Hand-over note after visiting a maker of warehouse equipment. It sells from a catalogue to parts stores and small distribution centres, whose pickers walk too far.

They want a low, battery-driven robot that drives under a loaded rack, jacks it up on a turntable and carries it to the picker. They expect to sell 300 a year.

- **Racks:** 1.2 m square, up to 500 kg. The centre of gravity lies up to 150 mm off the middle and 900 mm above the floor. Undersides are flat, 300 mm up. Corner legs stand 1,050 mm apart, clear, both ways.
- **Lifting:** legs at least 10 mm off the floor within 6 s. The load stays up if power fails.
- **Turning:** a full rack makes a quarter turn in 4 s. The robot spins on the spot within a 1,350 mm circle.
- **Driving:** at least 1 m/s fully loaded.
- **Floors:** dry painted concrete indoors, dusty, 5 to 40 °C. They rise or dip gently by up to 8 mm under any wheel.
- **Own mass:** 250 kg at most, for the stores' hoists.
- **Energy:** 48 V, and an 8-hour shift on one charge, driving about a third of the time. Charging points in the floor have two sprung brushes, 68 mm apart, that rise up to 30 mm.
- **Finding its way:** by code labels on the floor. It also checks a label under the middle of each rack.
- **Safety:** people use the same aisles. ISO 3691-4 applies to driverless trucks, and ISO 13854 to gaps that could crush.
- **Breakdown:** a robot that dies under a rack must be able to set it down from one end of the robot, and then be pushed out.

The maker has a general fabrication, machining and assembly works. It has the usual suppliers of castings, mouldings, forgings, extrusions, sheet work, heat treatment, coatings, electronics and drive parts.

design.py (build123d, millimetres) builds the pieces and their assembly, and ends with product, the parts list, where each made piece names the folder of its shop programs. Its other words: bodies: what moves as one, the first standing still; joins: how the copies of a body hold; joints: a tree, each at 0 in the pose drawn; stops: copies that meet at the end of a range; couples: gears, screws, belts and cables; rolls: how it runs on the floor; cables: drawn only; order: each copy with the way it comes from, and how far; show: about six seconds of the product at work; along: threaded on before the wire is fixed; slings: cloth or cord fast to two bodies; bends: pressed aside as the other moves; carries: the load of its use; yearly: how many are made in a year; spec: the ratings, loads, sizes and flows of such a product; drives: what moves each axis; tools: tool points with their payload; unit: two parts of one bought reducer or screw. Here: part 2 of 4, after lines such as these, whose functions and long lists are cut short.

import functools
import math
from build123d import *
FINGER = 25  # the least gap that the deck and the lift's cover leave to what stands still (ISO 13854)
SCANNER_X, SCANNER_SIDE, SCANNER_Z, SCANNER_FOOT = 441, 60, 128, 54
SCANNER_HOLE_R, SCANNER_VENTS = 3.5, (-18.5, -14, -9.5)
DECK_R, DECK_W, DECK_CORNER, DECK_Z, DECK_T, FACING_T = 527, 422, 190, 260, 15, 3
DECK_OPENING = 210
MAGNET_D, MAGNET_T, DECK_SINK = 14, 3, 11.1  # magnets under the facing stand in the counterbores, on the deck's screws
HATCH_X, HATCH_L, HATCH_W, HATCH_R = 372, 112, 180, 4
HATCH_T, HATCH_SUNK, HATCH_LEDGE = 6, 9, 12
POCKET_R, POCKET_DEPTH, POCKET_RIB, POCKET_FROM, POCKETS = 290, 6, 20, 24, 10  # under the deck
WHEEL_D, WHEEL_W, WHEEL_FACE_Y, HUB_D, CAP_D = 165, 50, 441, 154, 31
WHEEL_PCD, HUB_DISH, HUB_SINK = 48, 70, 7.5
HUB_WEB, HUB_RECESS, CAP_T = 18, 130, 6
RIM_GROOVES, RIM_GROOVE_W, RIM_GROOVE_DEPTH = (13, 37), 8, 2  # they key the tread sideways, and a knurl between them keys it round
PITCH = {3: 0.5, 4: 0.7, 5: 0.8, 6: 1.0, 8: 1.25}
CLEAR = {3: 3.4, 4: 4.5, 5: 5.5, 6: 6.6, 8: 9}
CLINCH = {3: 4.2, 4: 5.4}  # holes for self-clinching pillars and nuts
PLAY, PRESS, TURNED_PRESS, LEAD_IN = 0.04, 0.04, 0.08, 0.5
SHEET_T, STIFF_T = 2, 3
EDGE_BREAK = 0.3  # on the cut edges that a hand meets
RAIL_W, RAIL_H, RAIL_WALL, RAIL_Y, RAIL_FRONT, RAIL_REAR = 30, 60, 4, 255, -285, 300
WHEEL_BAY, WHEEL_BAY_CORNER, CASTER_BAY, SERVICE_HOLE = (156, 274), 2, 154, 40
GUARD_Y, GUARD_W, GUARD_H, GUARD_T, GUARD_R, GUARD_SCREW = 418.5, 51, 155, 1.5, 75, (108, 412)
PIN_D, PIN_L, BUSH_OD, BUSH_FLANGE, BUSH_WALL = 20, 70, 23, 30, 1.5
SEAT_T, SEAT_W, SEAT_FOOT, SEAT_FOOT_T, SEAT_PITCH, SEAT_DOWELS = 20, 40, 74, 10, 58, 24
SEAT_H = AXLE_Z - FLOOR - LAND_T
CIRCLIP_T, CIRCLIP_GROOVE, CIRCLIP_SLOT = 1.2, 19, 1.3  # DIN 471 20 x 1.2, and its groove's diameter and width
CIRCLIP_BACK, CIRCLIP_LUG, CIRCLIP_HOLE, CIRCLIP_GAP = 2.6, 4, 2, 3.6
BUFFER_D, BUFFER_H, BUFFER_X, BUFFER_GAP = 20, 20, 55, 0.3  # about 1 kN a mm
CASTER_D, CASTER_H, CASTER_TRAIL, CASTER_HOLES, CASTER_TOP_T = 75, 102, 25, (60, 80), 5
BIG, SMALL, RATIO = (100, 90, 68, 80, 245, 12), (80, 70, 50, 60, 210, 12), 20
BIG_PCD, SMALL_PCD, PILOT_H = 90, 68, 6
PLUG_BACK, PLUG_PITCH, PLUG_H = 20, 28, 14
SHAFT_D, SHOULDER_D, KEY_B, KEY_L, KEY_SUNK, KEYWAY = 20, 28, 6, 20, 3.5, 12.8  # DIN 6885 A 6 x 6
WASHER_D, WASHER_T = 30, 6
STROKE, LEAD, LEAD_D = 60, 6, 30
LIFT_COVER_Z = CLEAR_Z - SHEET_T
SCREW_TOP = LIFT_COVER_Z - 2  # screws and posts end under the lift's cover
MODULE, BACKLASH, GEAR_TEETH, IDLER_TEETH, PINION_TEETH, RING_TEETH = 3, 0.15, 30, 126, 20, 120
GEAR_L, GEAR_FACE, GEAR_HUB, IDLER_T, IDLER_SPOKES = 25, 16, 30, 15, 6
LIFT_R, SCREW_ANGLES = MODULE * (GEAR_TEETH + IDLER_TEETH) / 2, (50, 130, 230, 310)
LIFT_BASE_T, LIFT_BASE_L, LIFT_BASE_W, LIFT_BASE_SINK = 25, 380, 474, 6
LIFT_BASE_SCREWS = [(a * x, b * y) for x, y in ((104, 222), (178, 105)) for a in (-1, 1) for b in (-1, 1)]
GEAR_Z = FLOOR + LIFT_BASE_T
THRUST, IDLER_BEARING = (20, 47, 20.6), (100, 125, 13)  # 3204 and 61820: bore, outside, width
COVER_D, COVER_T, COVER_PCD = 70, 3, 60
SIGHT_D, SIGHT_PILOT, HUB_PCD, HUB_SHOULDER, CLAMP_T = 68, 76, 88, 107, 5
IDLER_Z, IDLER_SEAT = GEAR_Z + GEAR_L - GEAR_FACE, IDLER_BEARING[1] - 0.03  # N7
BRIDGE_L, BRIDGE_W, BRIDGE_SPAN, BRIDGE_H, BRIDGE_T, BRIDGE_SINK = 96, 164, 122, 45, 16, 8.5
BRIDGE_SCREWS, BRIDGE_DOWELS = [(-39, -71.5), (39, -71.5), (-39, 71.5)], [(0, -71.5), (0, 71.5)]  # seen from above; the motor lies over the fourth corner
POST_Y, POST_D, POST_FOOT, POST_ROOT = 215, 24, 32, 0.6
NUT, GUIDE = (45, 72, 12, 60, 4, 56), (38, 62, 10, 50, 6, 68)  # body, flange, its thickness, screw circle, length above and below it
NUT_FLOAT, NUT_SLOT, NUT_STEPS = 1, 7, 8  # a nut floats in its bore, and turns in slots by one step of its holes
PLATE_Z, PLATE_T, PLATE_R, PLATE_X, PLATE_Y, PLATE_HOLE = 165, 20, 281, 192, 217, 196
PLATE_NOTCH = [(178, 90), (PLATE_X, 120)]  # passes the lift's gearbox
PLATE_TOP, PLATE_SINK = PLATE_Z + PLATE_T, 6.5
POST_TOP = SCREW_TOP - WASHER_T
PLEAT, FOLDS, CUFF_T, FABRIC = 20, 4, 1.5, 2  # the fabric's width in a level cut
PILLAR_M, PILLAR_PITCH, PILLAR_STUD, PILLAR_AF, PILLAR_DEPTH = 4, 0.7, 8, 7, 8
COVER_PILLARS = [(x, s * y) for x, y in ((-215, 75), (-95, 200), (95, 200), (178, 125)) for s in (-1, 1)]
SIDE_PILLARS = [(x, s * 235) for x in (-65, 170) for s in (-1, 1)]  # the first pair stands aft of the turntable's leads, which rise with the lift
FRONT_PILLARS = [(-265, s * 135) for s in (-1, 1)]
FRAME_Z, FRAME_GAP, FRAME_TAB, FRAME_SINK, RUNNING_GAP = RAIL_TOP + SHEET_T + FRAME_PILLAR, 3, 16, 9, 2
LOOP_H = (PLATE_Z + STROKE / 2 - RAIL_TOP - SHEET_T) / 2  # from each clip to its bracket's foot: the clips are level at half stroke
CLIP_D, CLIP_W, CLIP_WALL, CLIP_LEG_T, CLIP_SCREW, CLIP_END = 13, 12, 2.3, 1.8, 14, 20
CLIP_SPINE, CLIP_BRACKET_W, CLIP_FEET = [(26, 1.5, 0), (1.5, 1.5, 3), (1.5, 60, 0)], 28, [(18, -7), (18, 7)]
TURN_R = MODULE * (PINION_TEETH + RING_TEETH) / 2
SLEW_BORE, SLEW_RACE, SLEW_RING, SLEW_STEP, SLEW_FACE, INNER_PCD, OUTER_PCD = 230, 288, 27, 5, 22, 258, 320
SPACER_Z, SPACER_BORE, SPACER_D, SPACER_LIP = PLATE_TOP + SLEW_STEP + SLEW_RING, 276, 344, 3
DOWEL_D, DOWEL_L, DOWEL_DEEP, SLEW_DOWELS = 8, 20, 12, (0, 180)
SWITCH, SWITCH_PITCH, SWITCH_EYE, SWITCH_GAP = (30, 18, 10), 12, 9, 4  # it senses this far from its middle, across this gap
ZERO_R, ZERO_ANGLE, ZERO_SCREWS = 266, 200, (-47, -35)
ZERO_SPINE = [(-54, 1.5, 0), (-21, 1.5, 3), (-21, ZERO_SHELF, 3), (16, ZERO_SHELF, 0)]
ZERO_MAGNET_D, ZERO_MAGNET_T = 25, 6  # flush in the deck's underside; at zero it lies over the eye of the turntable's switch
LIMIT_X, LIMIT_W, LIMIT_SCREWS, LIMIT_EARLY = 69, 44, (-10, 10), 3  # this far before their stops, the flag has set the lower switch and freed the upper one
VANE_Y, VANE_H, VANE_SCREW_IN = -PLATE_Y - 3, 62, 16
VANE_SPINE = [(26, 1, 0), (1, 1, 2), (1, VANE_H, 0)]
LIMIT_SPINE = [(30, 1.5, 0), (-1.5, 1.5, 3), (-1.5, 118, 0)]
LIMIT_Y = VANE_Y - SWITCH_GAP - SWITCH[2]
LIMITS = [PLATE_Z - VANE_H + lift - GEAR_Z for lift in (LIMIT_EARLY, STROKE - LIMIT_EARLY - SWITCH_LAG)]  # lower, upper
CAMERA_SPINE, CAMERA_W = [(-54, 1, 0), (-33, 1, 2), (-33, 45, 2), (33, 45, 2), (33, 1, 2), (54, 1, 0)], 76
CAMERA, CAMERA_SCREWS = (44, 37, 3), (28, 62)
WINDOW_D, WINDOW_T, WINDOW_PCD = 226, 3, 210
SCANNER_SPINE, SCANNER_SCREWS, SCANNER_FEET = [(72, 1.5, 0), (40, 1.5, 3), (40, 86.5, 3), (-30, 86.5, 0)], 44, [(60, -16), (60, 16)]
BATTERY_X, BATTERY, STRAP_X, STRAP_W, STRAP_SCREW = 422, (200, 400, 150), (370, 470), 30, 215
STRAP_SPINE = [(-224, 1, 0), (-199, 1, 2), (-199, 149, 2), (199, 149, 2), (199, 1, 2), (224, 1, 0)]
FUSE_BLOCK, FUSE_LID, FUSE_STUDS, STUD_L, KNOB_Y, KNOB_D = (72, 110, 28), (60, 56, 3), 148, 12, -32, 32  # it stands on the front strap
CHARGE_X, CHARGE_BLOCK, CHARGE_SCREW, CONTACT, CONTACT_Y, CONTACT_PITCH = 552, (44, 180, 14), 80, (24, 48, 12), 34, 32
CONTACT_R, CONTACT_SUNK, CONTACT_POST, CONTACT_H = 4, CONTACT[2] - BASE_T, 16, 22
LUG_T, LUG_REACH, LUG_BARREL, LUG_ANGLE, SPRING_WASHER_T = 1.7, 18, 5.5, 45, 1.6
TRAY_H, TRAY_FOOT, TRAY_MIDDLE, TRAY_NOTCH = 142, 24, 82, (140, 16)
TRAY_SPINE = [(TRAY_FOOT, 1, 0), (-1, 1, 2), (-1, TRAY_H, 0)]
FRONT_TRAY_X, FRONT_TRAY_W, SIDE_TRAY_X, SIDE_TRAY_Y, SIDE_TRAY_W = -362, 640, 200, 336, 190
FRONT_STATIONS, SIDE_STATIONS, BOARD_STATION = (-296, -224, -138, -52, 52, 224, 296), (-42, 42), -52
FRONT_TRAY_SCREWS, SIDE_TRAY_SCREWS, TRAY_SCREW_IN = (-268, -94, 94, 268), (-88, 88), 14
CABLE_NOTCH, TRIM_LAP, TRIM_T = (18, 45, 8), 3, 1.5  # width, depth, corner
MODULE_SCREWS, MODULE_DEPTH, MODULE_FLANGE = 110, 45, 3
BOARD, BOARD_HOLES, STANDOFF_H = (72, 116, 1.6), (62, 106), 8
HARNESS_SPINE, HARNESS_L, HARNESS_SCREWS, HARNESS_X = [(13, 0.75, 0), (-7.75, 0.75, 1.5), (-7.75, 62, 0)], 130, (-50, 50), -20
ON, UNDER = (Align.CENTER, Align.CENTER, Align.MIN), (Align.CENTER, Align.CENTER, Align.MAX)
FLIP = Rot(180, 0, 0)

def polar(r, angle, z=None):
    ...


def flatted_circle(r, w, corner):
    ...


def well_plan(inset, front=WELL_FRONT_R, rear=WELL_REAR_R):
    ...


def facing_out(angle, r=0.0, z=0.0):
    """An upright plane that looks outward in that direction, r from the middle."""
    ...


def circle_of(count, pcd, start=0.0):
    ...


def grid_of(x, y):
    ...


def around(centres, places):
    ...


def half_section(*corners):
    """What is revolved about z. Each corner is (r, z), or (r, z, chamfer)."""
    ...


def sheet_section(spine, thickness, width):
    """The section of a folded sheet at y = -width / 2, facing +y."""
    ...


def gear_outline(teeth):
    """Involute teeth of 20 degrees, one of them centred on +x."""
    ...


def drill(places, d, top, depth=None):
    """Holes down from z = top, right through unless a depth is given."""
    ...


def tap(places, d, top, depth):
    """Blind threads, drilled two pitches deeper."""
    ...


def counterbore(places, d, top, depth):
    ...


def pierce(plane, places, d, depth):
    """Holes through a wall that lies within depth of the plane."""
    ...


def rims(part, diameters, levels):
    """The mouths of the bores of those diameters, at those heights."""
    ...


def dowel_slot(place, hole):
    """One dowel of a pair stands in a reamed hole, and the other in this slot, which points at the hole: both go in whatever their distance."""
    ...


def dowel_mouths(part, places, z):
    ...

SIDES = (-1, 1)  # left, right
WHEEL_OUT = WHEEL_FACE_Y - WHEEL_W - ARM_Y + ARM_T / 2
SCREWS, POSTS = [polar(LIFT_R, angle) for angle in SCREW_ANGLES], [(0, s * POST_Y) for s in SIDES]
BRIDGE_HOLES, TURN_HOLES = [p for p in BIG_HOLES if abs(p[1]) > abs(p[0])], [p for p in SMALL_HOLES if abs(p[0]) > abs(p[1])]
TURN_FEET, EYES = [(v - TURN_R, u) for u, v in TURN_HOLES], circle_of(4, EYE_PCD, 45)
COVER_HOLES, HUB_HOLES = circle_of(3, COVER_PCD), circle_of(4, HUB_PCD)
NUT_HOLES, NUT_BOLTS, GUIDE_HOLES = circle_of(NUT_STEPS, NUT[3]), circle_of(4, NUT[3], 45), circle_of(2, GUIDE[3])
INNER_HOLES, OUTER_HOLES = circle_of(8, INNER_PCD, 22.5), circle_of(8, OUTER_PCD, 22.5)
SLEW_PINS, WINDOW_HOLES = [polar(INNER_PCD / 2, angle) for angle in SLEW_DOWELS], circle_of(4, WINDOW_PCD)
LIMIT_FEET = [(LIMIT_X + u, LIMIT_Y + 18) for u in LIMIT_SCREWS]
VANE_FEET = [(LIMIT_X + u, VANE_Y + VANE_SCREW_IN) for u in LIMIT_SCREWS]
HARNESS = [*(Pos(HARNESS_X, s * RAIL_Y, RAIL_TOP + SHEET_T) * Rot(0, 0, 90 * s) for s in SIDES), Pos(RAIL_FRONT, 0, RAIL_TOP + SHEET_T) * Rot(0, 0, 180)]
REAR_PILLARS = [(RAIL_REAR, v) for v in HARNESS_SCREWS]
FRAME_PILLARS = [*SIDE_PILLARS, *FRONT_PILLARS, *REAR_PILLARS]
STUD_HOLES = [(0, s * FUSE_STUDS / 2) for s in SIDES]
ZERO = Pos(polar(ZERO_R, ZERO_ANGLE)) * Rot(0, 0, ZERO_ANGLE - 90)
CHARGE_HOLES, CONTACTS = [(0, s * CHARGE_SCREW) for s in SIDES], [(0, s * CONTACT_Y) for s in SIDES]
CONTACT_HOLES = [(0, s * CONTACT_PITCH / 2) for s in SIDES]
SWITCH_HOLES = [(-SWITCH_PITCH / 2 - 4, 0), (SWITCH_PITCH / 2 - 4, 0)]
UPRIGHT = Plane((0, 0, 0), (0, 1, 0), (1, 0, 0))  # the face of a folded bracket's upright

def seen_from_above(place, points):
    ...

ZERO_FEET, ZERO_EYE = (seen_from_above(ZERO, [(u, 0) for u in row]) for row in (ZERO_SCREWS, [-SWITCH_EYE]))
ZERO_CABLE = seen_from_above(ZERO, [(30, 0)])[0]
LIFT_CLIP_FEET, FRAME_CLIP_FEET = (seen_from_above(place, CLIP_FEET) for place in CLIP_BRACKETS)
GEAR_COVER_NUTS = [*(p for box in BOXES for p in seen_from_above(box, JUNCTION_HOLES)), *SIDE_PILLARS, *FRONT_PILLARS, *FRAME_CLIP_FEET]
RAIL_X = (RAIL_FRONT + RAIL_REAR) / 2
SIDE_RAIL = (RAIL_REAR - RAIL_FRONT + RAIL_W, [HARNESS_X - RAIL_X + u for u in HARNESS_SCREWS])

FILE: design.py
def make_bearing_seat():
    """The bore is along z, and the bush's flange lies on z = 0."""
    foot = SEAT_FOOT_T - SEAT_H
    right = [(SEAT_FOOT / 2, -SEAT_H), (SEAT_FOOT / 2, foot), (SEAT_W / 2, foot), (SEAT_W / 2, SEAT_W / 2)]
    with BuildPart() as seat:
        with BuildSketch() as outline:
            Polygon(*right, *((-x, y) for x, y in reversed(right)), align=None)
            fillet(outline.vertices().group_by(Axis.Y)[-1], 8)
            fillet([v for v in outline.vertices() if abs(v.Y - foot) < 0.1 and abs(v.X) < SEAT_W / 2 + 1], 6)
        extrude(amount=-SEAT_T)
        drill([(0, 0)], BUSH_OD, 0)
        chamfer(rims(seat, (BUSH_OD,), (0,)), 1)
        with Locations([Pos(s * SEAT_PITCH / 2, foot, -SEAT_T / 2) * Rot(-90, 0, 0) for s in SIDES]):
            Cylinder(CLEAR[8] / 2, 3 * SEAT_FOOT_T, mode=Mode.SUBTRACT)
            Cylinder(7, 8, align=ON, mode=Mode.SUBTRACT)
        with Locations([Pos(s * SEAT_DOWELS / 2, -SEAT_H, -SEAT_T / 2) * Rot(-90, 0, 0) for s in SIDES]):
            Cylinder(DOWEL_D / 2, DOWEL_L / 2 + 2, align=ON, mode=Mode.SUBTRACT)
    return seat.part


def rim_section():
    """The line in which hub and tread meet."""
    r, floor, half = HUB_D / 2, HUB_D / 2 - RIM_GROOVE_DEPTH, RIM_GROOVE_W / 2
    return [(r, 0), *(p for z in RIM_GROOVES for p in ((r, z - half), (floor, z - half), (floor, z + half), (r, z + half))), (r, WHEEL_W)]


def make_wheel_hub():
    web, dish = WHEEL_W - HUB_WEB, WHEEL_W - 1
    with BuildPart() as hub:
        revolve(half_section((HUB_RECESS / 2, 0, LEAD_IN), *rim_section(), (HUB_DISH / 2 + 1, WHEEL_W), (HUB_DISH / 2, dish), (CAP_D / 2, dish, LEAD_IN),
                             (CAP_D / 2, web, LEAD_IN), (HUB_RECESS / 2, web)))
        counterbore(circle_of(6, WHEEL_PCD), 6, WHEEL_W, HUB_SINK)
        drill(circle_of(2, WHEEL_PCD + 6, 90), 5, WHEEL_W)  # jacking threads
    return hub.part


def make_wheel_tread():
    with BuildPart() as tread:
        revolve(half_section((WHEEL_D / 2, 0), (WHEEL_D / 2, WHEEL_W), *reversed(rim_section())))
        fillet(rims(tread, (WHEEL_D,), (0, WHEEL_W)), 3)
    return tread.part


def make_wheel_cap():
    r = (CAP_D + TURNED_PRESS) / 2
    with BuildPart() as cap:
        revolve(half_section((0, 0), (r, 0, LEAD_IN), (r, CAP_T, LEAD_IN), (0, CAP_T)))
    return cap.part


# ---------------------------------------------------------------- lift

def lift_base_windows():
    with BuildSketch(mode=Mode.PRIVATE) as windows:
        RectangleRounded(LIFT_BASE_L - 56, LIFT_BASE_W - 96, 12)
        Circle(HUB_SHOULDER / 2 + 10, mode=Mode.SUBTRACT)
        for angle in SCREW_ANGLES[:2]:
            Rectangle(2 * LIFT_R + 60, 40, rotation=angle, mode=Mode.SUBTRACT)
        with Locations(SCREWS):
            Circle(COVER_D / 2 + 8, mode=Mode.SUBTRACT)
        fillet(windows.vertices(), 10)
    return windows.sketch


def make_lift_base():
    top, bridge = LIFT_BASE_T, [(LIFT_R, 0)]
    with BuildPart() as base:
        with BuildSketch() as outline:
            Rectangle(LIFT_BASE_L, LIFT_BASE_W)
            Rectangle(LIFT_R + BRIDGE_L / 2, BRIDGE_W, align=(Align.MIN, Align.CENTER))
            fillet([v for v in outline.vertices() if abs(v.Y) > BRIDGE_W], 40)
            fillet([v for v in outline.vertices() if abs(v.Y) < BRIDGE_W], 10)
            add(lift_base_windows(), mode=Mode.SUBTRACT)
        extrude(amount=top)
        drill([(0, 0)], SIGHT_PILOT, top)
        drill([*SCREWS, *bridge], SERVICE_HOLE, top)
        drill(SCREWS, THRUST[1], top, THRUST[2])
        drill(POSTS, SHAFT_D, top)
        chamfer(rims(base, (SIGHT_PILOT, THRUST[1], SHAFT_D), (top,)), LEAD_IN)
        tap(around(SCREWS, COVER_HOLES), 4, top, 10)
        tap([*HUB_HOLES, *LIMIT_FEET], 5, top, 16)
        counterbore(LIFT_BASE_SCREWS, 6, top, LIFT_BASE_SINK)
        tap(around(bridge, BRIDGE_SCREWS), 8, top, 18)
        drill(around(bridge, BRIDGE_DOWELS), DOWEL_D, top, DOWEL_L / 2)
    return base.part


def make_bearing_cover():
    with BuildPart() as cover:
        Cylinder(COVER_D / 2, COVER_T, align=ON)
        drill([(0, 0)], THRUST[1] - 6, COVER_T)
        drill(COVER_HOLES, CLEAR[4], COVER_T)
    return cover.part


def make_end_washer():
    """Closes a 20 mm shaft end with one countersunk M6 screw."""
    hole, cone = CLEAR[6] / 2, 13.5 / 2
    with BuildPart() as washer:
        revolve(half_section((hole, 0), (WASHER_D / 2, 0), (WASHER_D / 2, WASHER_T, LEAD_IN), (cone, WASHER_T), (hole, WASHER_T - cone + hole)))
    return washer.part


def keyed_bore(gear):
    drill([(0, 0)], SHAFT_D, GEAR_L)
    chamfer(rims(gear, (SHAFT_D,), (0, GEAR_L)), LEAD_IN)
    Box(KEYWAY, KEY_B, GEAR_L, align=(Align.MIN, Align.CENTER, Align.MIN), mode=Mode.SUBTRACT)


def make_screw_gear():
    """One on each lead screw, and one on the lift motor."""
    with BuildPart() as gear:
        Cylinder(GEAR_HUB / 2, GEAR_L, align=ON)
        extrude(Pos(0, 0, GEAR_L - GEAR_FACE) * gear_outline(GEAR_TEETH), amount=GEAR_FACE, dir=(0, 0, 1))
        keyed_bore(gear)
    return gear.part


def idler_windows():
    with BuildSketch(mode=Mode.PRIVATE) as windows:
        Circle(MODULE * IDLER_TEETH / 2 - 17)
        Circle(IDLER_BEARING[1] / 2 + 15, mode=Mode.SUBTRACT)
        with PolarLocations(0, IDLER_SPOKES // 2, angular_range=180):
            Rectangle(2 * LIFT_R, 20, mode=Mode.SUBTRACT)
        fillet(windows.vertices(), 12)
    return windows.sketch


def make_idler_gear():
    with BuildPart() as gear:
        extrude(gear_outline(IDLER_TEETH), amount=IDLER_T, dir=(0, 0, 1))
        extrude(idler_windows(), amount=IDLER_T, mode=Mode.SUBTRACT)
        drill([(0, 0)], IDLER_BEARING[1] - 6, IDLER_T)
        drill([(0, 0)], IDLER_SEAT, IDLER_BEARING[2])
        chamfer(rims(gear, (IDLER_SEAT,), (0,)), LEAD_IN)
    return gear.part


def make_idler_hub():
    """The lower camera looks through its bore."""
    bore, pilot, seat, shoulder = SIGHT_D / 2, (SIGHT_PILOT - PLAY) / 2, IDLER_BEARING[0] / 2, IDLER_Z - GEAR_Z
    top = shoulder + IDLER_BEARING[2] - 0.2
    with BuildPart() as hub:
        revolve(half_section((bore, -4), (pilot, -4, LEAD_IN), (pilot, 0), (HUB_SHOULDER / 2, 0), (HUB_SHOULDER / 2, shoulder), (seat, shoulder),
                             (seat, top, LEAD_IN), (bore, top)))
        drill(HUB_HOLES, CLEAR[5], top)
    return hub.part


def make_clamp_ring():
    with BuildPart() as ring:
        Cylinder(HUB_SHOULDER / 2, CLAMP_T, align=ON)
        drill([(0, 0)], SIGHT_D, CLAMP_T)
        drill(HUB_HOLES, CLEAR[5], CLAMP_T)
    return ring.part


def make_motor_bridge():
    """Built with the gearbox's face on z = 0 and its legs upward."""
    with BuildPart() as bridge:
        with BuildSketch():
            RectangleRounded(BRIDGE_L, BRIDGE_W, 6)
        extrude(amount=BRIDGE_H)
        with Locations((0, 0, BRIDGE_T)):
            Box(2 * BRIDGE_L, BRIDGE_SPAN, BRIDGE_H, align=ON, mode=Mode.SUBTRACT)
        drill([(0, 0)], BIG[2], BRIDGE_T)
        chamfer(rims(bridge, (BIG[2],), (0,)), LEAD_IN)
        drill(BRIDGE_HOLES, CLEAR[8], BRIDGE_T)
        drill(BRIDGE_HOLES, 14, BRIDGE_T, BRIDGE_SINK)
        drill([(x, -y) for x, y in BRIDGE_SCREWS], CLEAR[8], BRIDGE_H)
        drill(BRIDGE_DOWELS[1:], DOWEL_D, BRIDGE_H, DOWEL_DEEP)
        extrude(Pos(0, 0, BRIDGE_H) * dowel_slot(*BRIDGE_DOWELS), amount=-DOWEL_DEEP, mode=Mode.SUBTRACT)
        chamfer(dowel_mouths(bridge, BRIDGE_DOWELS, BRIDGE_H), LEAD_IN)
    return bridge.part


def make_gear_cover():
    """Lies on the four rails and shuts the lift's gears in."""
    with BuildPart() as cover:
        with BuildSketch():
            with Locations((RAIL_X, 0)):
                RectangleRounded(SIDE_RAIL[0] - 4, 2 * RAIL_Y + RAIL_W - 4, 8)
            for place, length, width in (((0, 0), 2 * CAMERA_SPINE[-1][0], CAMERA_W), ((LIFT_R, 0), BRIDGE_L, BRIDGE_W), ((LIMIT_X, LIMIT_Y - STIFF_T / 2), LIMIT_W, STIFF_T)):
                with Locations(place):
                    RectangleRounded(length + 4, width + 4, 2, mode=Mode.SUBTRACT)
        extrude(amount=SHEET_T)
        drill([*SCREWS, *POSTS], POST_FOOT + 4, SHEET_T)
        drill([polar(MODULE * IDLER_TEETH / 2, -32)], 10, SHEET_T)  # for grease
        drill([p for place in HARNESS for p in seen_from_above(place, [(0, v) for v in HARNESS_SCREWS])] + REAR_PILLARS, CLEAR[4], SHEET_T)
        drill(GEAR_COVER_NUTS, CLINCH[4], SHEET_T)
    return cover.part


def make_guide_post():
    """Its shoulder is the lift's lower stop, and the washer on its top the upper."""
    spigot, run, foot = (SHAFT_D - PLAY) / 2, (POST_D - PLAY) / 2, 0.2 - LIFT_BASE_T
    stop, top = PLATE_Z - GUIDE[5] - GEAR_Z, POST_TOP - GEAR_Z
    with BuildPart() as post:
        revolve(half_section((0, foot), (spigot, foot, 1), (spigot, 0), (POST_FOOT / 2, 0), (POST_FOOT / 2, stop), (run, stop), (run, top, 1), (0, top)))
        fillet(rims(post, (round(2 * run, 2),), (stop,)), POST_ROOT)
        tap([(0, 0)], 6, top, 15)
        with Locations(Pos(0, 0, foot) * FLIP):
            tap([(0, 0)], 6, 0, 15)
    return post.part


def flanged_sleeve(sizes, bore, holes):
    """The flange's upper face lies on z = 0, under the lift plate."""
    body, flange, thick, _, above, below = sizes
    r = (body - PLAY) / 2
    with BuildPart(mode=Mode.PRIVATE) as sleeve:
        revolve(half_section((bore / 2, -below, LEAD_IN), (r, -below), (r, -thick), (flange / 2, -thick), (flange / 2, 0), (r, 0), (r, above, LEAD_IN), (bore / 2, above, LEAD_IN)))
        drill(holes, 6, 0)
    return sleeve.part


def make_guide_bush():
    """At the top of the stroke the post's washer meets the floor of its counterbore."""
    with BuildPart() as bush:
        add(flanged_sleeve(GUIDE, POST_D, GUIDE_HOLES))
        with Locations((0, 0, POST_TOP - STROKE - PLATE_Z)):
            Cylinder(WASHER_D / 2 + 1, STROKE, align=ON, mode=Mode.SUBTRACT)
    return bush.part


def nut_slots():
    """In these each nut is turned on its screw until it bears, so that all four share the load."""
    arc = Edge.make_three_point_arc(*(polar(NUT[3] / 2, s * 180 / NUT_STEPS, 0) for s in (-1, 0, 1)))
    with BuildSketch(mode=Mode.PRIVATE) as slots:
        with Locations(SCREWS):
            with PolarLocations(0, len(NUT_BOLTS), 45):
                SlotArc(arc, NUT_SLOT)
    return slots.sketch


def make_lift_plate():
    ear, nose, motor = POST_Y + GUIDE[1] / 2 + 2, polar(PLATE_R, 147), [(-TURN_R, 0)]
    left = [*PLATE_NOTCH, (PLATE_X, PLATE_Y), (45, PLATE_Y), (28, ear), (-28, ear), (-45, PLATE_Y), (-PLATE_X, PLATE_Y), nose]
    with BuildPart() as plate:
        with BuildSketch() as outline:
            with BuildLine():
                Polyline(*((x, -y) for x, y in reversed(left)), *left)
                ThreePointArc(nose, (-PLATE_R, 0), (nose[0], -nose[1]))
            make_face()
            fillet(outline.vertices(), 16)
        extrude(amount=PLATE_T)
        drill([(0, 0)], PLATE_HOLE, PLATE_T)
        drill(SCREWS, NUT[0] + NUT_FLOAT, PLATE_T)
        extrude(nut_slots(), amount=PLATE_T, mode=Mode.SUBTRACT)
        drill(POSTS, GUIDE[0], PLATE_T)
        drill(motor, SMALL[2], PLATE_T)
        chamfer(rims(plate, (NUT[0] + NUT_FLOAT, GUIDE[0], SMALL[2]), (0,)), LEAD_IN)
        drill(around(POSTS, GUIDE_HOLES), CLEAR[6], PLATE_T)
        counterbore(TURN_FEET, 6, PLATE_T, PLATE_SINK)
        drill(INNER_HOLES, 8, PLATE_T)
        drill(SLEW_PINS[1:], DOWEL_D, PLATE_T, DOWEL_L / 2)  # on the pinion's side
        extrude(Pos(0, 0, PLATE_T) * dowel_slot(*SLEW_PINS), amount=-DOWEL_L / 2, mode=Mode.SUBTRACT)
        chamfer(dowel_mouths(plate, SLEW_PINS, PLATE_T), LEAD_IN)
        tap(ZERO_FEET, 5, PLATE_T, 14)
        tap([*WINDOW_HOLES, *COVER_PILLARS], 4, PLATE_T, 10)
        with Locations(FLIP):
            tap([(x, -y) for x, y in VANE_FEET + LIFT_CLIP_FEET], 4, 0, 10)
        drill([ZERO_CABLE], 12, PLATE_T)
        chamfer(rims(plate, (12,), (0, PLATE_T)), 1)
    return plate.part


def make_camera_window():
    """The upper camera looks through it. It keeps dirt and hands out of the gears."""
    with BuildPart() as window:
        Cylinder(WINDOW_D / 2, WINDOW_T, align=ON)
        drill(WINDOW_HOLES, CLEAR[4], WINDOW_T)
    return window.part


def make_lift_cover():
    """Rises with the lift, and roofs its screws and posts and the turntable's teeth."""
    with BuildPart() as cover:
        with BuildSketch():
            add(well_plan(FINGER))
            with Locations(ZERO):
                RectangleRounded(SWITCH[0] + 2, SWITCH[1] + 2, 2, mode=Mode.SUBTRACT)
        extrude(amount=SHEET_T)
        drill([(0, 0)], SPACER_D + 2 * RUNNING_GAP, SHEET_T)
        drill([(-TURN_R, 0)], WASHER_D + 2 * RUNNING_GAP, SHEET_T)
        drill(COVER_PILLARS, CLEAR[4], SHEET_T)
    return cover.part


def make_bellows_frame():
    """Floors the well round the bellows. Tabs reach in to the pillars, which stand clear of the harness."""
    with BuildPart() as frame:
        with BuildSketch():
            add(well_plan(FRAME_GAP))
            add(well_plan(FINGER + PLEAT), mode=Mode.SUBTRACT)
            with Locations([(x, y + math.copysign(FRAME_TAB, y)) for x, y in SIDE_PILLARS]):
                SlotCenterToCenter(2 * FRAME_TAB, FRAME_TAB, rotation=90)
            with Locations([(x - FRAME_TAB, y) for x, y in FRONT_PILLARS]):
                SlotCenterToCenter(2 * FRAME_TAB, FRAME_TAB)
        extrude(amount=STIFF_T)
        with Locations([(x, y, STIFF_T) for x, y in FRAME_PILLARS]):
            CounterSinkHole(CLEAR[4] / 2, FRAME_SINK / 2, counter_sink_angle=90)
    return frame.part


# ---------------------------------------------------------------- turntable and deck

def make_turntable_pinion():
    with BuildPart() as gear:
        extrude(gear_outline(PINION_TEETH), amount=GEAR_L, dir=(0, 0, 1))
        keyed_bore(gear)
    return gear.part


def make_spacer_ring():
    """Its lips centre it in the slewing ring, and the deck on it."""
    bore, lip, top = SPACER_BORE / 2, (SLEW_RACE - 2 * PLAY) / 2, DECK_Z - SPACER_Z
    with BuildPart() as ring:
        revolve(half_section((bore, -SPACER_LIP), (lip, -SPACER_LIP, LEAD_IN), (lip, 0), (SPACER_D / 2, 0, LEAD_IN), (SPACER_D / 2, top, LEAD_IN),
                             (lip, top), (lip, top + SPACER_LIP, LEAD_IN), (bore, top + SPACER_LIP)))
        drill(OUTER_HOLES, CLEAR[8], top)
    return ring.part


def deck_pockets():
    sector = (360 - 2 * POCKET_FROM) / POCKETS
    with BuildSketch(mode=Mode.PRIVATE) as pockets:
        add(flatted_circle(DECK_R - POCKET_RIB, DECK_W - POCKET_RIB, DECK_CORNER - POCKET_RIB))
        Circle(POCKET_R, mode=Mode.SUBTRACT)
        Polygon((0, 0), polar(2 * DECK_R, -POCKET_FROM), polar(2 * DECK_R, POCKET_FROM), align=None, mode=Mode.SUBTRACT)
        with PolarLocations(DECK_R / 2, POCKETS + 1, POCKET_FROM, sector * (POCKETS + 1)):
            Rectangle(DECK_R, POCKET_RIB, mode=Mode.SUBTRACT)
        ribs = [e for e in pockets.edges().filter_by(GeomType.LINE) if abs(e.center().Y) < DECK_W - POCKET_RIB - 1]
        fillet([v for e in ribs for v in e.vertices()], 10)
    return pockets.sketch


def deck_outline():
    with BuildSketch(mode=Mode.PRIVATE) as outline:
        add(flatted_circle(DECK_R, DECK_W, DECK_CORNER))
        Circle(DECK_OPENING / 2, mode=Mode.SUBTRACT)
    return outline.sketch


def make_deck():
    with BuildPart() as deck:
        extrude(deck_outline(), amount=DECK_T)
        extrude(deck_pockets(), amount=POCKET_DEPTH, mode=Mode.SUBTRACT)
        for inset, depth in ((0, HATCH_SUNK), (HATCH_LEDGE, DECK_T)):
            with BuildSketch(Plane.XY.offset(DECK_T)):
                with Locations((HATCH_X, 0)):
                    RectangleRounded(HATCH_L - 2 * inset, HATCH_W - 2 * inset, HATCH_R)
            extrude(amount=-depth, mode=Mode.SUBTRACT)
        under, *_, top = deck.faces().sort_by(Axis.Z)
        chamfer([*under.edges(), *top.edges()], EDGE_BREAK)
        with BuildSketch():
            Circle(SLEW_RACE / 2)
            Circle(SPACER_BORE / 2 - 2, mode=Mode.SUBTRACT)
        extrude(amount=SPACER_LIP + 0.5, mode=Mode.SUBTRACT)
        counterbore(OUTER_HOLES, 8, DECK_T, DECK_SINK)
        drill(EYES, 8, DECK_T)
        drill(ZERO_EYE, ZERO_MAGNET_D + 0.2, ZERO_MAGNET_T, 2 * ZERO_MAGNET_T)
    return deck.part


def make_deck_facing():
    """It lifts off with its magnets, to bare the deck's screws and the threads for hoisting."""
    with BuildPart() as facing:
        with BuildSketch():
            add(deck_outline())
            with Locations((HATCH_X, 0)):
                RectangleRounded(HATCH_L, HATCH_W, HATCH_R, mode=Mode.SUBTRACT)
        extrude(amount=FACING_T)
    return facing.part

def make_hatch():
    """It lies in its rebate over main switch and fuses, and is pushed up from under the deck."""
    with BuildPart() as hatch:
        with BuildSketch():
            RectangleRounded(HATCH_L - 1, HATCH_W - 1, HATCH_R)
        extrude(amount=HATCH_T)
    return hatch.part


def make_hatch_facing():
    with BuildPart() as facing:
        with BuildSketch():
            RectangleRounded(HATCH_L - 6, HATCH_W - 6, HATCH_R)
        extrude(amount=FACING_T)
    return facing.part


# ---------------------------------------------------------------- brackets and trays

def make_zero_bracket():
    with BuildPart() as bracket:
        extrude(sheet_section(ZERO_SPINE, STIFF_T, 20), amount=20, dir=(0, 1, 0))
        drill([(u, 0) for u in ZERO_SCREWS], CLEAR[5], STIFF_T)
        drill([(-u, v) for u, v in SWITCH_HOLES], 3, ZERO_SPINE[-1][1] + STIFF_T)
    return bracket.part


def make_limit_flag():
    """The steel that both limit switches sense. Its slots set their gap."""
    with BuildPart() as flag:
        extrude(sheet_section(VANE_SPINE, SHEET_T, LIMIT_W), amount=LIMIT_W, dir=(0, 1, 0))
        with BuildSketch():
            with Locations([(VANE_SCREW_IN, v) for v in LIMIT_SCREWS]):
                SlotCenterToCenter(4, CLEAR[4])
        extrude(amount=SHEET_T, mode=Mode.SUBTRACT)
    return flag.part


def make_limit_bracket():
    with BuildPart() as bracket:
        extrude(sheet_section(LIMIT_SPINE, STIFF_T, LIMIT_W), amount=LIMIT_W, dir=(0, 1, 0))
        drill([(LIMIT_FEET[0][1] - LIMIT_Y, v) for v in LIMIT_SCREWS], CLEAR[5], STIFF_T)
        pierce(UPRIGHT, [(u, up) for up in LIMITS for u, _ in SWITCH_HOLES], 3, 2 * STIFF_T)
    return bracket.part


def make_clip_bracket():
    with BuildPart() as bracket:
        extrude(sheet_section(CLIP_SPINE, STIFF_T, CLIP_BRACKET_W), amount=CLIP_BRACKET_W, dir=(0, 1, 0))
        drill(CLIP_FEET, CLEAR[4], STIFF_T)
        pierce(UPRIGHT, [(0, LOOP_H - CLIP_SCREW)], 5, 2 * STIFF_T)
    return bracket.part


def make_camera_bracket():
    with BuildPart() as bracket:
        extrude(sheet_section(CAMERA_SPINE, SHEET_T, CAMERA_W), amount=CAMERA_W, dir=(0, 1, 0))
        drill(HUB_HOLES[::2], CLEAR[5], SHEET_T)
        drill(grid_of(*CAMERA_SCREWS), CLEAR[3], CAMERA_SPINE[2][1] + SHEET_T)
    return bracket.part


def make_scanner_bracket():
    with BuildPart() as bracket:
        extrude(sheet_section(SCANNER_SPINE, STIFF_T, SCANNER_SIDE), amount=SCANNER_SIDE, dir=(0, 1, 0))
        drill(SCANNER_FEET, CLEAR[5], STIFF_T)
        drill(grid_of(SCANNER_SCREWS, SCANNER_SCREWS), CLEAR[3], SCANNER_Z)
    return bracket.part


def tray(width, screws, modules):
    """An upright for the electrics, on a foot that is notched to pass over a pivot pad."""
    with BuildPart(mode=Mode.PRIVATE) as sheet:
        extrude(sheet_section(TRAY_SPINE, SHEET_T, width), amount=width, dir=(0, 1, 0))
        Box(3 * TRAY_FOOT, *TRAY_NOTCH, align=ON, mode=Mode.SUBTRACT)
        drill([(TRAY_SCREW_IN, v) for v in screws], CLEAR[5], SHEET_T)
        pierce(UPRIGHT, [(v, TRAY_MIDDLE + s * MODULE_SCREWS / 2) for v in modules for s in SIDES], CLINCH[4], 2 * SHEET_T)
    return sheet.part


def cable_notch(grow=0.0):
    """The scanner's cables pass the front tray here."""
    width, depth, corner = CABLE_NOTCH
    with BuildSketch(UPRIGHT.offset(-SHEET_T / 2), mode=Mode.PRIVATE) as notch:
        with Locations((0, TRAY_H)):
            RectangleRounded(width + 2 * grow, 2 * (depth + grow), corner + grow)
            Rectangle(3 * width, 2 * depth, align=(Align.CENTER, Align.MIN), mode=Mode.SUBTRACT)
    return notch.sketch


def make_front_tray():
    with BuildPart() as sheet:
        add(tray(FRONT_TRAY_W, FRONT_TRAY_SCREWS, [u for u in FRONT_STATIONS if u != BOARD_STATION]))
        pierce(UPRIGHT, around([(BOARD_STATION, TRAY_MIDDLE)], grid_of(*BOARD_HOLES)), CLINCH[3], 2 * SHEET_T)
        extrude(cable_notch(), amount=2 * SHEET_T, both=True, mode=Mode.SUBTRACT)
    return sheet.part


def make_side_tray():
    with BuildPart() as sheet:
        add(tray(SIDE_TRAY_W, SIDE_TRAY_SCREWS, SIDE_STATIONS))
    return sheet.part


def make_harness_plate():
    """Stands on a rail; the harness is tied through its slots, clear of the lift."""
    with BuildPart() as plate:
        extrude(sheet_section(HARNESS_SPINE, GUARD_T, HARNESS_L), amount=HARNESS_L, dir=(0, 1, 0))
        drill([(0, v) for v in HARNESS_SCREWS], CLEAR[4], GUARD_T)
        with BuildSketch(UPRIGHT.offset(HARNESS_SPINE[-1][0])):
            with Locations((0, 34)):
                with GridLocations(45, 36, 3, 2):
                    SlotOverall(12, 5)
        extrude(amount=GUARD_T, both=True, mode=Mode.SUBTRACT)
    return plate.part


def make_battery_strap():
    with BuildPart() as strap:
        extrude(sheet_section(STRAP_SPINE, SHEET_T, STRAP_W), amount=STRAP_W, dir=(0, 1, 0))
        drill([(s * STRAP_SCREW, 0) for s in SIDES], CLEAR[5], SHEET_T)
        drill([(v, u) for u, v in STUD_HOLES], 4, BATTERY[2])
    return strap.part


def make_charging_block():
    with BuildPart() as block:
        with BuildSketch():
            RectangleRounded(*CHARGE_BLOCK[:2], 8)
        extrude(amount=CHARGE_BLOCK[2])
        with BuildSketch():
            with Locations(CONTACTS):
                RectangleRounded(CONTACT[0] + 0.4, CONTACT[1] + 0.4, CONTACT_R)
        extrude(amount=CONTACT_SUNK, mode=Mode.SUBTRACT)
        drill(CONTACTS, CONTACT_POST + 1, CHARGE_BLOCK[2])
        drill([*CHARGE_HOLES, *around(CONTACTS, CONTACT_HOLES)], CLEAR[5], CHARGE_BLOCK[2])
    return block.part


def make_charging_contact():
    """Its face lies flush in the base plate, where the charger's brush rises to it. The lead's lug is clamped on its post, copper to copper."""
    with BuildPart() as contact:
        with BuildSketch():
            RectangleRounded(*CONTACT[:2], CONTACT_R)
        extrude(amount=CONTACT[2])
        chamfer(contact.edges().group_by(Axis.Z)[0], 1)
        Cylinder(CONTACT_POST / 2, CONTACT_H, align=ON)
        drill(CONTACT_HOLES, 5, CONTACT[2])
        tap([(0, 0)], 6, CONTACT_H, 15)
    return contact.part


def make_stop_board():
    with BuildPart() as board:
        Box(*BOARD, align=ON)
        drill(grid_of(*BOARD_HOLES), 3.2, BOARD[2])
    return board.part


# ---------------------------------------------------------------- bought: fasteners and bearings

CAP_HEADS = {3: (5.5, 2.5), 4: (7, 3), 5: (8.5, 4), 6: (10, 5), 8: (13, 6)}  # ISO 4762: head, key


def screw(d, length, head, key, top):
    with BuildPart(mode=Mode.PRIVATE) as part:
        revolve(half_section((0, -length), (d / 2, -length, 0.6 * PITCH[d]), *head, (0, top)))
        with BuildSketch(Plane.XY.offset(top)):
            RegularPolygon(key / 2, 6, major_radius=False)
        extrude(amount=-0.45 * d, mode=Mode.SUBTRACT)
    return part.part


@functools.cache
def cap_screw(d, length):
    head, key = CAP_HEADS[d]
    return screw(d, length, [(d / 2, 0), (head / 2, 0), (head / 2, d, d / 10)], key, d)


def make_shell_screw():
    return screw(5, 10, [(2.5, 0), (4.75, 0), (4.75, 0.4), (4.3, 1.1), (3.3, 2.1), (1.9, 2.75)], 3, 2.75)


def make_washer_screw():
    return screw(6, 16, [(3, -3.72), (6.72, 0)], 4, 0)


def make_lift_cover_screw():
    return screw(4, 8, [(2, 0), (3.8, 0), (3.8, 0.3), (3.45, 0.9), (2.6, 1.7), (1.55, 2.2)], 2.5, 2.2)


def make_bellows_frame_screw():
    return screw(4, 10, [(2, -2.48), (4.48, 0)], 2.5, 0)


def pillar(length):
    """A hexagon spacer with a stud below and a thread above."""
    with BuildPart(mode=Mode.PRIVATE) as standoff:
        Cylinder(0.59 * PILLAR_AF, length, align=ON)
        chamfer(standoff.edges().filter_by(GeomType.CIRCLE), 0.08 * PILLAR_AF)  # turned ends, which cut the hexagon's corners
        with BuildSketch():
            RegularPolygon(PILLAR_AF / 2, 6, major_radius=False, rotation=30)
        extrude(amount=length, mode=Mode.INTERSECT)
        with Locations((0, 0, length)):
            Cylinder(PILLAR_M / 2, PILLAR_DEPTH, align=UNDER, mode=Mode.SUBTRACT)
        Cylinder(PILLAR_M / 2 - 0.65 * PILLAR_PITCH, 1.5 * PILLAR_PITCH, align=UNDER)  # undercut
        with Locations((0, 0, -1.5 * PILLAR_PITCH)):
            Cylinder(PILLAR_M / 2, PILLAR_STUD - 1.5 * PILLAR_PITCH, align=UNDER)  # stud
        chamfer(standoff.edges().group_by(Axis.Z)[0], 0.6 * PILLAR_PITCH)
    return standoff.part


def make_clinch_stud():
    with BuildPart() as stud:
        revolve(half_section((0, 0), (2, 0), (2, STUD_L, 0.45), (0, STUD_L)))
    return stud.part


def make_lock_nut():
    with BuildPart() as nut:
        with BuildSketch():
            RegularPolygon(7 / 2, 6, major_radius=False)
        extrude(amount=3.2)
        Cylinder(3.3, 5, align=ON)
        Hole(2)
    return nut.part


def make_cable_clip():
    """Its screw is the z axis and the cables run along y. Band and rubber liner are one solid"""
    outside = CLIP_D / 2 + CLIP_WALL
    with BuildPart() as clip:
        with BuildSketch(Plane.XZ):
            with Locations((CLIP_SCREW, 0)):
                Rectangle(CLIP_END, CLIP_LEG_T, align=(Align.MAX, Align.MIN))
            with Locations((CLIP_SCREW, outside)):
                Circle(outside)
                Circle(CLIP_D / 2, mode=Mode.SUBTRACT)
        extrude(amount=CLIP_W / 2, both=True)
        drill([(0, 0)], 5.3, CLIP_LEG_T)
    return clip.part


def make_bellows():
    """Folded, with the lift down. A hook-and-loop cuff at each end peels off for greasing."""
    height = LIFT_COVER_Z - FRAME_Z - STIFF_T
    with BuildPart() as bellows:
        for inset, mode in ((FINGER, Mode.ADD), (FINGER + FABRIC, Mode.SUBTRACT)):
            for k in range(2 * FOLDS + 1):
                with BuildSketch(Plane.XY.offset(CUFF_T + k * (height / 2 - CUFF_T) / FOLDS)):
                    add(well_plan(inset + k % 2 * (PLEAT - FABRIC)))
            loft(ruled=True, mode=mode)
        with BuildSketch(Plane.XY, Plane.XY.offset(height - CUFF_T)):
            add(well_plan(FINGER))
            add(well_plan(FINGER + PLEAT), mode=Mode.SUBTRACT)
        extrude(amount=CUFF_T)
    return bellows.part


def make_nut_bolt():
    """DIN 6921 M6 x 30."""
    with BuildPart() as bolt:
        revolve(half_section((0, -30), (3, -30, 0.6), (3, 0), (7.1, 0), (7.1, 1.1), (5, 2), (0, 2)))
        with BuildSketch():
            RegularPolygon(5, 6, major_radius=False)
        extrude(amount=6.6)
    return bolt.part


def make_spring_washer():
    """DIN 7980, pressed flat."""
    with BuildPart() as washer:
        Cylinder(9.9 / 2, SPRING_WASHER_T, align=ON)
        Hole(6.7 / 2)
        with Locations(Pos(5, 0, SPRING_WASHER_T / 2) * Rot(30, 0, 0)):
            Box(5, 0.3, 4 * SPRING_WASHER_T, mode=Mode.SUBTRACT)
    return washer.part


def make_cable_lug():
    palm, crimp = 10, 8
    with BuildPart() as lug:
        with BuildSketch():
            Circle(palm / 2)
            with Locations((palm / 4, 0)):
                Rectangle(palm / 2 + 0.2, palm)
            Circle(6.4 / 2, mode=Mode.SUBTRACT)
        extrude(amount=LUG_T)
        for x, width, height, corner in ((palm / 2, palm, LUG_T, 0.2 * LUG_T), (LUG_REACH - crimp, LUG_BARREL, LUG_BARREL, LUG_BARREL / 2 - 0.02)):
            with BuildSketch(Plane.YZ.offset(x)):
                with Locations((0, height / 2)):
                    RectangleRounded(width, height, corner)
        loft()
        with Locations(Pos(LUG_REACH, 0, LUG_BARREL / 2) * Rot(0, 90, 0)):
            Cylinder(LUG_BARREL / 2, crimp, align=UNDER)
            Cylinder(3.8 / 2, crimp, align=UNDER, mode=Mode.SUBTRACT)
        drill([(LUG_REACH - crimp + 1.3, 0)], 1.6, LUG_BARREL, LUG_BARREL / 2)
    return lug.part


def make_magnet():
    with BuildPart() as magnet:
        revolve(half_section((0, 0), (MAGNET_D / 2, 0, 0.15), (MAGNET_D / 2, MAGNET_T, 0.15), (0, MAGNET_T)))
    return magnet.part


def make_zero_magnet():
    with BuildPart() as magnet:
        revolve(half_section((0, 0), (ZERO_MAGNET_D / 2, 0, 0.3), (ZERO_MAGNET_D / 2, ZERO_MAGNET_T, 0.3), (0, ZERO_MAGNET_T)))
    return magnet.part


def make_dowel():
    with BuildPart() as dowel:
        revolve(half_section((0, 0), (DOWEL_D / 2, 0, 0.8), (DOWEL_D / 2, DOWEL_L, 0.8), (0, DOWEL_L)))
    return dowel.part


def make_key():
    with BuildPart() as key:
        with BuildSketch():
            SlotOverall(KEY_L, KEY_B)
        extrude(amount=KEY_B)
        chamfer(key.edges().filter_by(Plane.XY), 0.3)
    return key.part


def make_standoff():
    with BuildPart() as standoff:
        Cylinder(CLINCH[3] / 2, SHEET_T + STANDOFF_H, align=ON)
        Hole(1.5)
    return standoff.part


def make_clinch_nut():
    with BuildPart() as nut:
        revolve(half_section((2, -0.9), (CLINCH[4] / 2, -0.9), (CLINCH[4] / 2, 0), (3.95, 0), (3.95, 2), (2, 2)))
    return nut.part


def make_camera_nut():
    with BuildPart() as nut:
        with BuildSketch():
            RegularPolygon(5.5 / 2, 6, major_radius=False)
            Circle(1.5, mode=Mode.SUBTRACT)
        extrude(amount=2.4)
    return nut.part


def make_edge_trim():
    with BuildPart() as trim:
        extrude(cable_notch(TRIM_LAP) - cable_notch(-TRIM_T), amount=SHEET_T / 2 + TRIM_T, both=True)
        extrude(cable_notch(TRIM_LAP + 1) - cable_notch(), amount=SHEET_T / 2, both=True, mode=Mode.SUBTRACT)
    return trim.part


def make_pivot_bush():
    with BuildPart() as bush:
        revolve(half_section((PIN_D / 2, -SEAT_T), (BUSH_OD / 2, -SEAT_T, 0.3), (BUSH_OD / 2, 0), (BUSH_FLANGE / 2, 0), (BUSH_FLANGE / 2, BUSH_WALL), (PIN_D / 2, BUSH_WALL, 0.8)))
    return bush.part


def make_circlip():
    """DIN 471, as it sits on the floor of its groove. The ring thins toward its lugs."""
    inner, across = CIRCLIP_GROOVE / 2, (CIRCLIP_GAP + CIRCLIP_LUG) / 2
    down = math.sqrt((inner + CIRCLIP_LUG / 2) ** 2 - across ** 2)
    with BuildPart() as circlip:
        with BuildSketch() as outline:
            with Locations((0, 0.2 * CIRCLIP_BACK)):
                Circle(inner + 0.8 * CIRCLIP_BACK)
            with Locations([(s * across, -0.6 * inner) for s in SIDES]):
                Rectangle(CIRCLIP_LUG, inner + CIRCLIP_LUG, align=(Align.CENTER, Align.MAX))
            Circle(inner + CIRCLIP_LUG, mode=Mode.INTERSECT)
            Circle(inner, mode=Mode.SUBTRACT)
            Rectangle(CIRCLIP_GAP, inner + 2 * CIRCLIP_LUG, align=(Align.CENTER, Align.MAX), mode=Mode.SUBTRACT)
            fillet(outline.vertices(), 0.4)
        extrude(amount=CIRCLIP_T)
        drill([(s * across, -down) for s in SIDES], CIRCLIP_HOLE, CIRCLIP_T)
    return circlip.part


def make_buffer():
    with BuildPart() as buffer:
        Cylinder(BUFFER_D / 2, BUFFER_H, align=ON)
        Cylinder(3, 10, align=UNDER)
    return buffer.part


def bearing_rings(bore, outside, width):
    """The inner ring with balls and seals, and the outer ring."""
    a, d = bore / 2, outside / 2
    b, c = a + 0.33 * (d - a), d - 0.28 * (d - a)
    inner = half_section((a, 0, 0.5), (b, 0), (b, 0.6), (c - 0.05, 0.6), (c - 0.05, width - 0.6), (b, width - 0.6), (b, width), (a, width, 0.5))
    return [revolve(ring, mode=Mode.PRIVATE) for ring in (inner, half_section((c, 0), (d, 0, 0.5), (d, width, 0.5), (c, width)))]


def make_slewing_inner_ring():
    with BuildPart() as ring:
        revolve(half_section((SLEW_BORE / 2, 0, 1), (SLEW_RACE / 2 - 0.05, 0, 1), (SLEW_RACE / 2 - 0.05, SLEW_RING), (SLEW_BORE / 2, SLEW_RING, 1)))
        counterbore(INNER_HOLES, 8, SLEW_RING, 9)
        drill(SLEW_PINS, DOWEL_D, DOWEL_DEEP)
        with Locations(facing_out(38, SLEW_BORE / 2 - 3, SLEW_RING - 5).location):  # grease nipple
            Cylinder(3.5, 10)
    return ring.part


def make_slewing_gear_ring():
    with BuildPart() as ring:
        extrude(gear_outline(RING_TEETH), amount=SLEW_FACE, dir=(0, 0, 1))
        Cylinder(SPACER_D / 2, SLEW_RING, align=ON)
        drill([(0, 0)], SLEW_RACE, SLEW_RING)
        drill(OUTER_HOLES, 8, SLEW_RING, 18)
    return ring.part


# ---------------------------------------------------------------- bought: gearmotors, lead screws, casters

def motor_plugs(sizes, hand=1):
    """Where the power and brake cable, and the encoder cable, leave a gearmotor along its +x."""
    _, length, _, motor, tail, offset = sizes
    return [(tail - PLUG_BACK, hand * (offset + motor / 2 + PLUG_H / 2), -length / 2 + s * PLUG_PITCH / 2) for s in SIDES]


def gearmotor_case(sizes, holes, thread, hand=1):
    """The mounting face is z = 0 and the output turns about z. Along x: gearbox, coupling, servo motor, brake, encoder."""
    side, length, pilot, motor, tail, offset = sizes
    axis = Plane((0, hand * offset, -length / 2), (0, 1, 0), (1, 0, 0))
    with BuildPart(mode=Mode.PRIVATE) as case:
        with BuildSketch():
            RectangleRounded(side, side, 8)
        extrude(amount=-length)
        revolve(half_section((0, 0), ((pilot - PLAY) / 2, 0), ((pilot - PLAY) / 2, PILOT_H, LEAD_IN), (0, PILOT_H)))
        stages = [(side / 2, motor - 12, 20), (side / 2 + 18, motor, 3), (side / 2 + 36, motor - 2, 12), (tail - 66, motor, 8), (tail - 22, motor - 8, 14)]
        for (start, width, corner), end in zip(stages, [*(stage[0] for stage in stages[1:]), tail]):
            with BuildSketch(axis.offset(start)):
                RectangleRounded(width, width, corner)
            extrude(amount=end - start)
        with Locations(motor_plugs(sizes, hand)):
            Box(28, PLUG_H, 18, align=(Align.MAX, Align.CENTER, Align.CENTER))
        drill([(0, 0)], 0.7 * pilot + 0.1, PILOT_H, length / 2)
        drill(holes, thread, 0, 18)
    return case.part


def make_wheel_flange():
    face, journal = WHEEL_OUT + WHEEL_W - HUB_WEB, 0.7 * BIG[2] / 2
    with BuildPart() as output:
        revolve(half_section((0, -35), (journal, -35), (journal, PILOT_H + 1), (31, PILOT_H + 1), (31, face, LEAD_IN), ((CAP_D - PLAY) / 2, face),
                             ((CAP_D - PLAY) / 2, face + 8, LEAD_IN), (0, face + 8)))
        drill(circle_of(6, WHEEL_PCD), 6, face, 14)
    return output.part


KEY_SEAT = Plane((SHAFT_D / 2 - KEY_SUNK, 0, GEAR_L / 2), (0, 0, 1), (1, 0, 0))


def keyed_end(shoulder, length):
    """A journal that rises from a shoulder, with a key seat and a tapped end."""
    revolve(half_section((0, shoulder), (SHAFT_D / 2, shoulder), (SHAFT_D / 2, shoulder + length, LEAD_IN), (0, shoulder + length)))
    with BuildSketch(Plane(Pos(0, 0, shoulder) * KEY_SEAT.location), mode=Mode.PRIVATE) as seat:
        SlotOverall(KEY_L, KEY_B)
    extrude(seat.sketch, amount=KEY_B, mode=Mode.SUBTRACT)
    drill([(0, 0)], 6, shoulder + length, 16)


def output_shaft(sizes, reach):
    journal = 0.7 * sizes[2] / 2
    with BuildPart(mode=Mode.PRIVATE) as output:
        revolve(half_section((0, -25), (journal, -25), (journal, PILOT_H), (SHOULDER_D / 2, PILOT_H), (SHOULDER_D / 2, reach), (0, reach)))
        keyed_end(reach, GEAR_L - 0.2)
    return output.part


def make_lift_screw():
    """Tr30x6, built with its journal upward."""
    with BuildPart() as spindle:
        revolve(half_section((0, GEAR_Z + GEAR_L - SCREW_TOP), (LEAD_D / 2, GEAR_Z + GEAR_L - SCREW_TOP, 3), (LEAD_D / 2, 0), (0, 0)))
        keyed_end(0, GEAR_L + THRUST[2] - 0.2)
    return spindle.part


def make_lift_nut():
    with BuildPart() as nut:
        add(flanged_sleeve(NUT, LEAD_D + 0.1, NUT_HOLES))
        with Locations(facing_out(90 - 180 / NUT_STEPS, NUT[1] / 2 - 1, -NUT[2] / 2).location):  # grease nipple
            Cylinder(3.5, 5, align=ON)
            Cylinder(2.5, 11, align=ON)
    return nut.part


def make_caster_top():
    with BuildPart() as top:
        with BuildSketch(Plane.XY.offset(CASTER_H)):
            RectangleRounded(CASTER_HOLES[0] + 24, CASTER_HOLES[1] + 24, 10)
        extrude(amount=-CASTER_TOP_T)
        with Locations((0, 0, CASTER_H)):
            Cylinder(35, 11, align=UNDER)
        drill(grid_of(*CASTER_HOLES), CLEAR[8], CASTER_H)
        drill([(0, 0)], 20.1, CASTER_H - 2)
    return top.part


def make_caster_fork():
    crown, axle = CASTER_H - 18, (CASTER_TRAIL, CASTER_D / 2)
    with BuildPart() as fork:
        revolve(half_section((0, crown), (35, crown, 2), (35, crown + 6.95), (10, crown + 6.95), (10, crown + 15), (0, crown + 15)))
        with BuildSketch(Plane.XZ):
            Polygon((-24, crown), (axle[0] - 11, axle[1] - 8), (axle[0] + 14, axle[1]), (30, crown), align=None)
            with Locations(axle):
                Circle(14)
                Circle(6.05, mode=Mode.SUBTRACT)
        extrude(amount=6, both=True)
    return fork.part


def make_caster_wheels():
    r = CASTER_D / 2
    with BuildPart() as wheels:
        revolve(half_section((0, -29), (r - 9, -29), (r - 8, -31), (r, -31, 2), (r, -7, 2), (12, -7), (12, -6.1), (6, -6.1),
                             (6, 6.1), (12, 6.1), (12, 7), (r, 7, 2), (r, 31, 2), (r - 8, 31), (r - 9, 29), (0, 29)))
    return wheels.part


# ---------------------------------------------------------------- bought: electrics

def sockets(count):
    """Plug places on a module's face, in three rows at most."""
    across = max(3, math.ceil(count / 3))
    return [((k % across - (across - 1) / 2) * 54 / (across - 1), 36 - 22 * (k // across)) for k in range(count)]


def module(width, plugs, fins=0, aerials=0):
    """A cased unit for a tray: its back is z = 0, with a screw ear above and below."""
    with BuildPart(mode=Mode.PRIVATE) as unit:
        with BuildSketch():
            RectangleRounded(width, MODULE_SCREWS + 10, 4)
        extrude(amount=MODULE_FLANGE)
        with BuildSketch():
            RectangleRounded(width, MODULE_SCREWS - 12, 3)
        extrude(amount=MODULE_DEPTH - 10)
        with Locations([(u, v, MODULE_DEPTH) for u, v in plugs]):
            Box(12, 12, 10, align=UNDER)
        for k in range(fins):
            with Locations(((k - (fins - 1) / 2) * 8, -31, MODULE_DEPTH - 10)):
                Box(4, 30, 12, align=UNDER, mode=Mode.SUBTRACT)
        for k in range(aerials):
            with Locations(Pos((k - 0.5) * 50, MODULE_SCREWS / 2 - 6, 22) * Rot(-90, 0, 0)):
                Cylinder(4, 36, align=ON)
        drill([(0, s * MODULE_SCREWS / 2) for s in SIDES], CLEAR[4], MODULE_FLANGE)
    return unit.part


CONTACTOR_PLUGS = [(-12, 36), (12, 14), (-12, -8), (12, -8)]  # two main studs, the coil and the mirror contact
BATTERY_PLUGS, SERVICE_PLUG = [(0, BATTERY[1] / 2 + 8, z) for z in (126, 104)], (24, BATTERY[1] / 2 + 8, 118)
# The fuse block's plugs: its end, column and row; the service socket's is in its rear face
FUSE_PLUGS = {name: (18 * column - 27, side * (FUSE_BLOCK[1] / 2 + 8), 11 + 11 * row) for name, side, column, row in (
    ("left wheel", -1, 0, 0), ("chopper", -1, 0, 1), ("converter", -1, 1, 0), ("turntable", 1, 0, 0), ("lift", 1, 0, 1), ("to contactor", 1, 1, 0),
    ("from contactor", 1, 1, 1), ("right wheel", 1, 2, 0), ("precharge", 1, 2, 1), ("minus", 1, 3, 0), ("plus", 1, 3, 1))}
SHORE_PLUG = (FUSE_BLOCK[0] / 2 + 8, 0, 16)
DATA_PLUG, WAKE_PLUG = ((-86, -BATTERY[1] / 2 - 8, z) for z in (132, 106))
CHARGE_PLUGS = [(BATTERY[0] / 2 + 6, s * (CONTACT_Y + polar(2 * LUG_REACH, LUG_ANGLE)[1]), 80) for s in SIDES]
SCANNER_PLUGS = [(SCANNER_SIDE / 2 + 6, 0, z) for z in (7, 19)]
CAMERA_PLUG = (0, -CAMERA[0] / 2 - 6, 22)


def make_battery():
    """The straps lie in two shallow bands of its case."""
    with BuildPart() as pack:
        Box(*BATTERY, align=ON)
        fillet(pack.edges().filter_by(Axis.Z), 8)
        for x in STRAP_X:
            with BuildSketch(Plane.YZ.offset(x - BATTERY_X)):
                Rectangle(BATTERY[1] + 2, 2 * BATTERY[2] + 2)
                RectangleRounded(2 * STRAP_SPINE[3][0] - SHEET_T - 0.6, 2 * STRAP_SPINE[3][1] - SHEET_T, 4, mode=Mode.SUBTRACT)
            extrude(amount=STRAP_W / 2 + 0.5, both=True, mode=Mode.SUBTRACT)
        with Locations(BATTERY_PLUGS):
            Box(16, 12, 16, align=(Align.CENTER, Align.MAX, Align.CENTER))
        with Locations(DATA_PLUG, WAKE_PLUG):
            Box(12, 12, 12, align=(Align.CENTER, Align.MIN, Align.CENTER))
        with Locations(SERVICE_PLUG):
            Box(12, 12, 12, align=(Align.CENTER, Align.MAX, Align.CENTER))
        with Locations(CHARGE_PLUGS):
            Box(8, 16, 16, align=(Align.MAX, Align.CENTER, Align.CENTER))
    return pack.part


def make_fuse_block():
    """The fuses lie under a lid, beside the main switch."""
    with BuildPart() as block:
        with BuildSketch():
            RectangleRounded(STRAP_W, FUSE_STUDS + 16, 4)
        extrude(amount=MODULE_FLANGE)
        with BuildSketch():
            RectangleRounded(*FUSE_BLOCK[:2], 2)
        extrude(amount=FUSE_BLOCK[2])
        with BuildSketch(Plane.XY.offset(FUSE_BLOCK[2])):
            with Locations((0, (FUSE_BLOCK[1] - FUSE_LID[1]) / 2 - 6)):
                RectangleRounded(*FUSE_LID[:2], 4)
        extrude(amount=FUSE_LID[2])
        with Locations([(x, y - math.copysign(5, y), z) for x, y, z in FUSE_PLUGS.values()]):
            Box(12, 10, 10)
        with Locations(SHORE_PLUG):
            Box(10, 12, 10, align=(Align.MAX, Align.CENTER, Align.CENTER))
        drill([(0, KNOB_Y)], 12.2, FUSE_BLOCK[2], 8)
        drill(STUD_HOLES, CLEAR[4], MODULE_FLANGE)
    return block.part


def make_main_switch_knob():
    with BuildPart() as knob:
        revolve(half_section((0, -8), (6, -8), (6, 0.2), (KNOB_D / 2, 0.2), (KNOB_D / 2, 2), (0, 2)))
        with BuildSketch(Plane.XY.offset(2)):
            SlotOverall(KNOB_D - 2, 7)
        extrude(amount=9)
    return knob.part


def make_scanner_foot():
    with BuildPart() as foot:
        with BuildSketch():
            RectangleRounded(SCANNER_SIDE, SCANNER_SIDE, 3)
        extrude(amount=SCANNER_FOOT)
        with Locations(SCANNER_PLUGS):
            Box(7, 9, 9, align=(Align.MAX, Align.CENTER, Align.CENTER))
        with Locations([(x, s * SCANNER_SIDE / 2, SCANNER_FOOT - 5.5) for x in SCANNER_VENTS for s in SIDES]):
            Box(1.6, 3, 4, mode=Mode.SUBTRACT)
        drill(grid_of(SCANNER_SCREWS, SCANNER_SCREWS), 3, 10)
    return foot.part
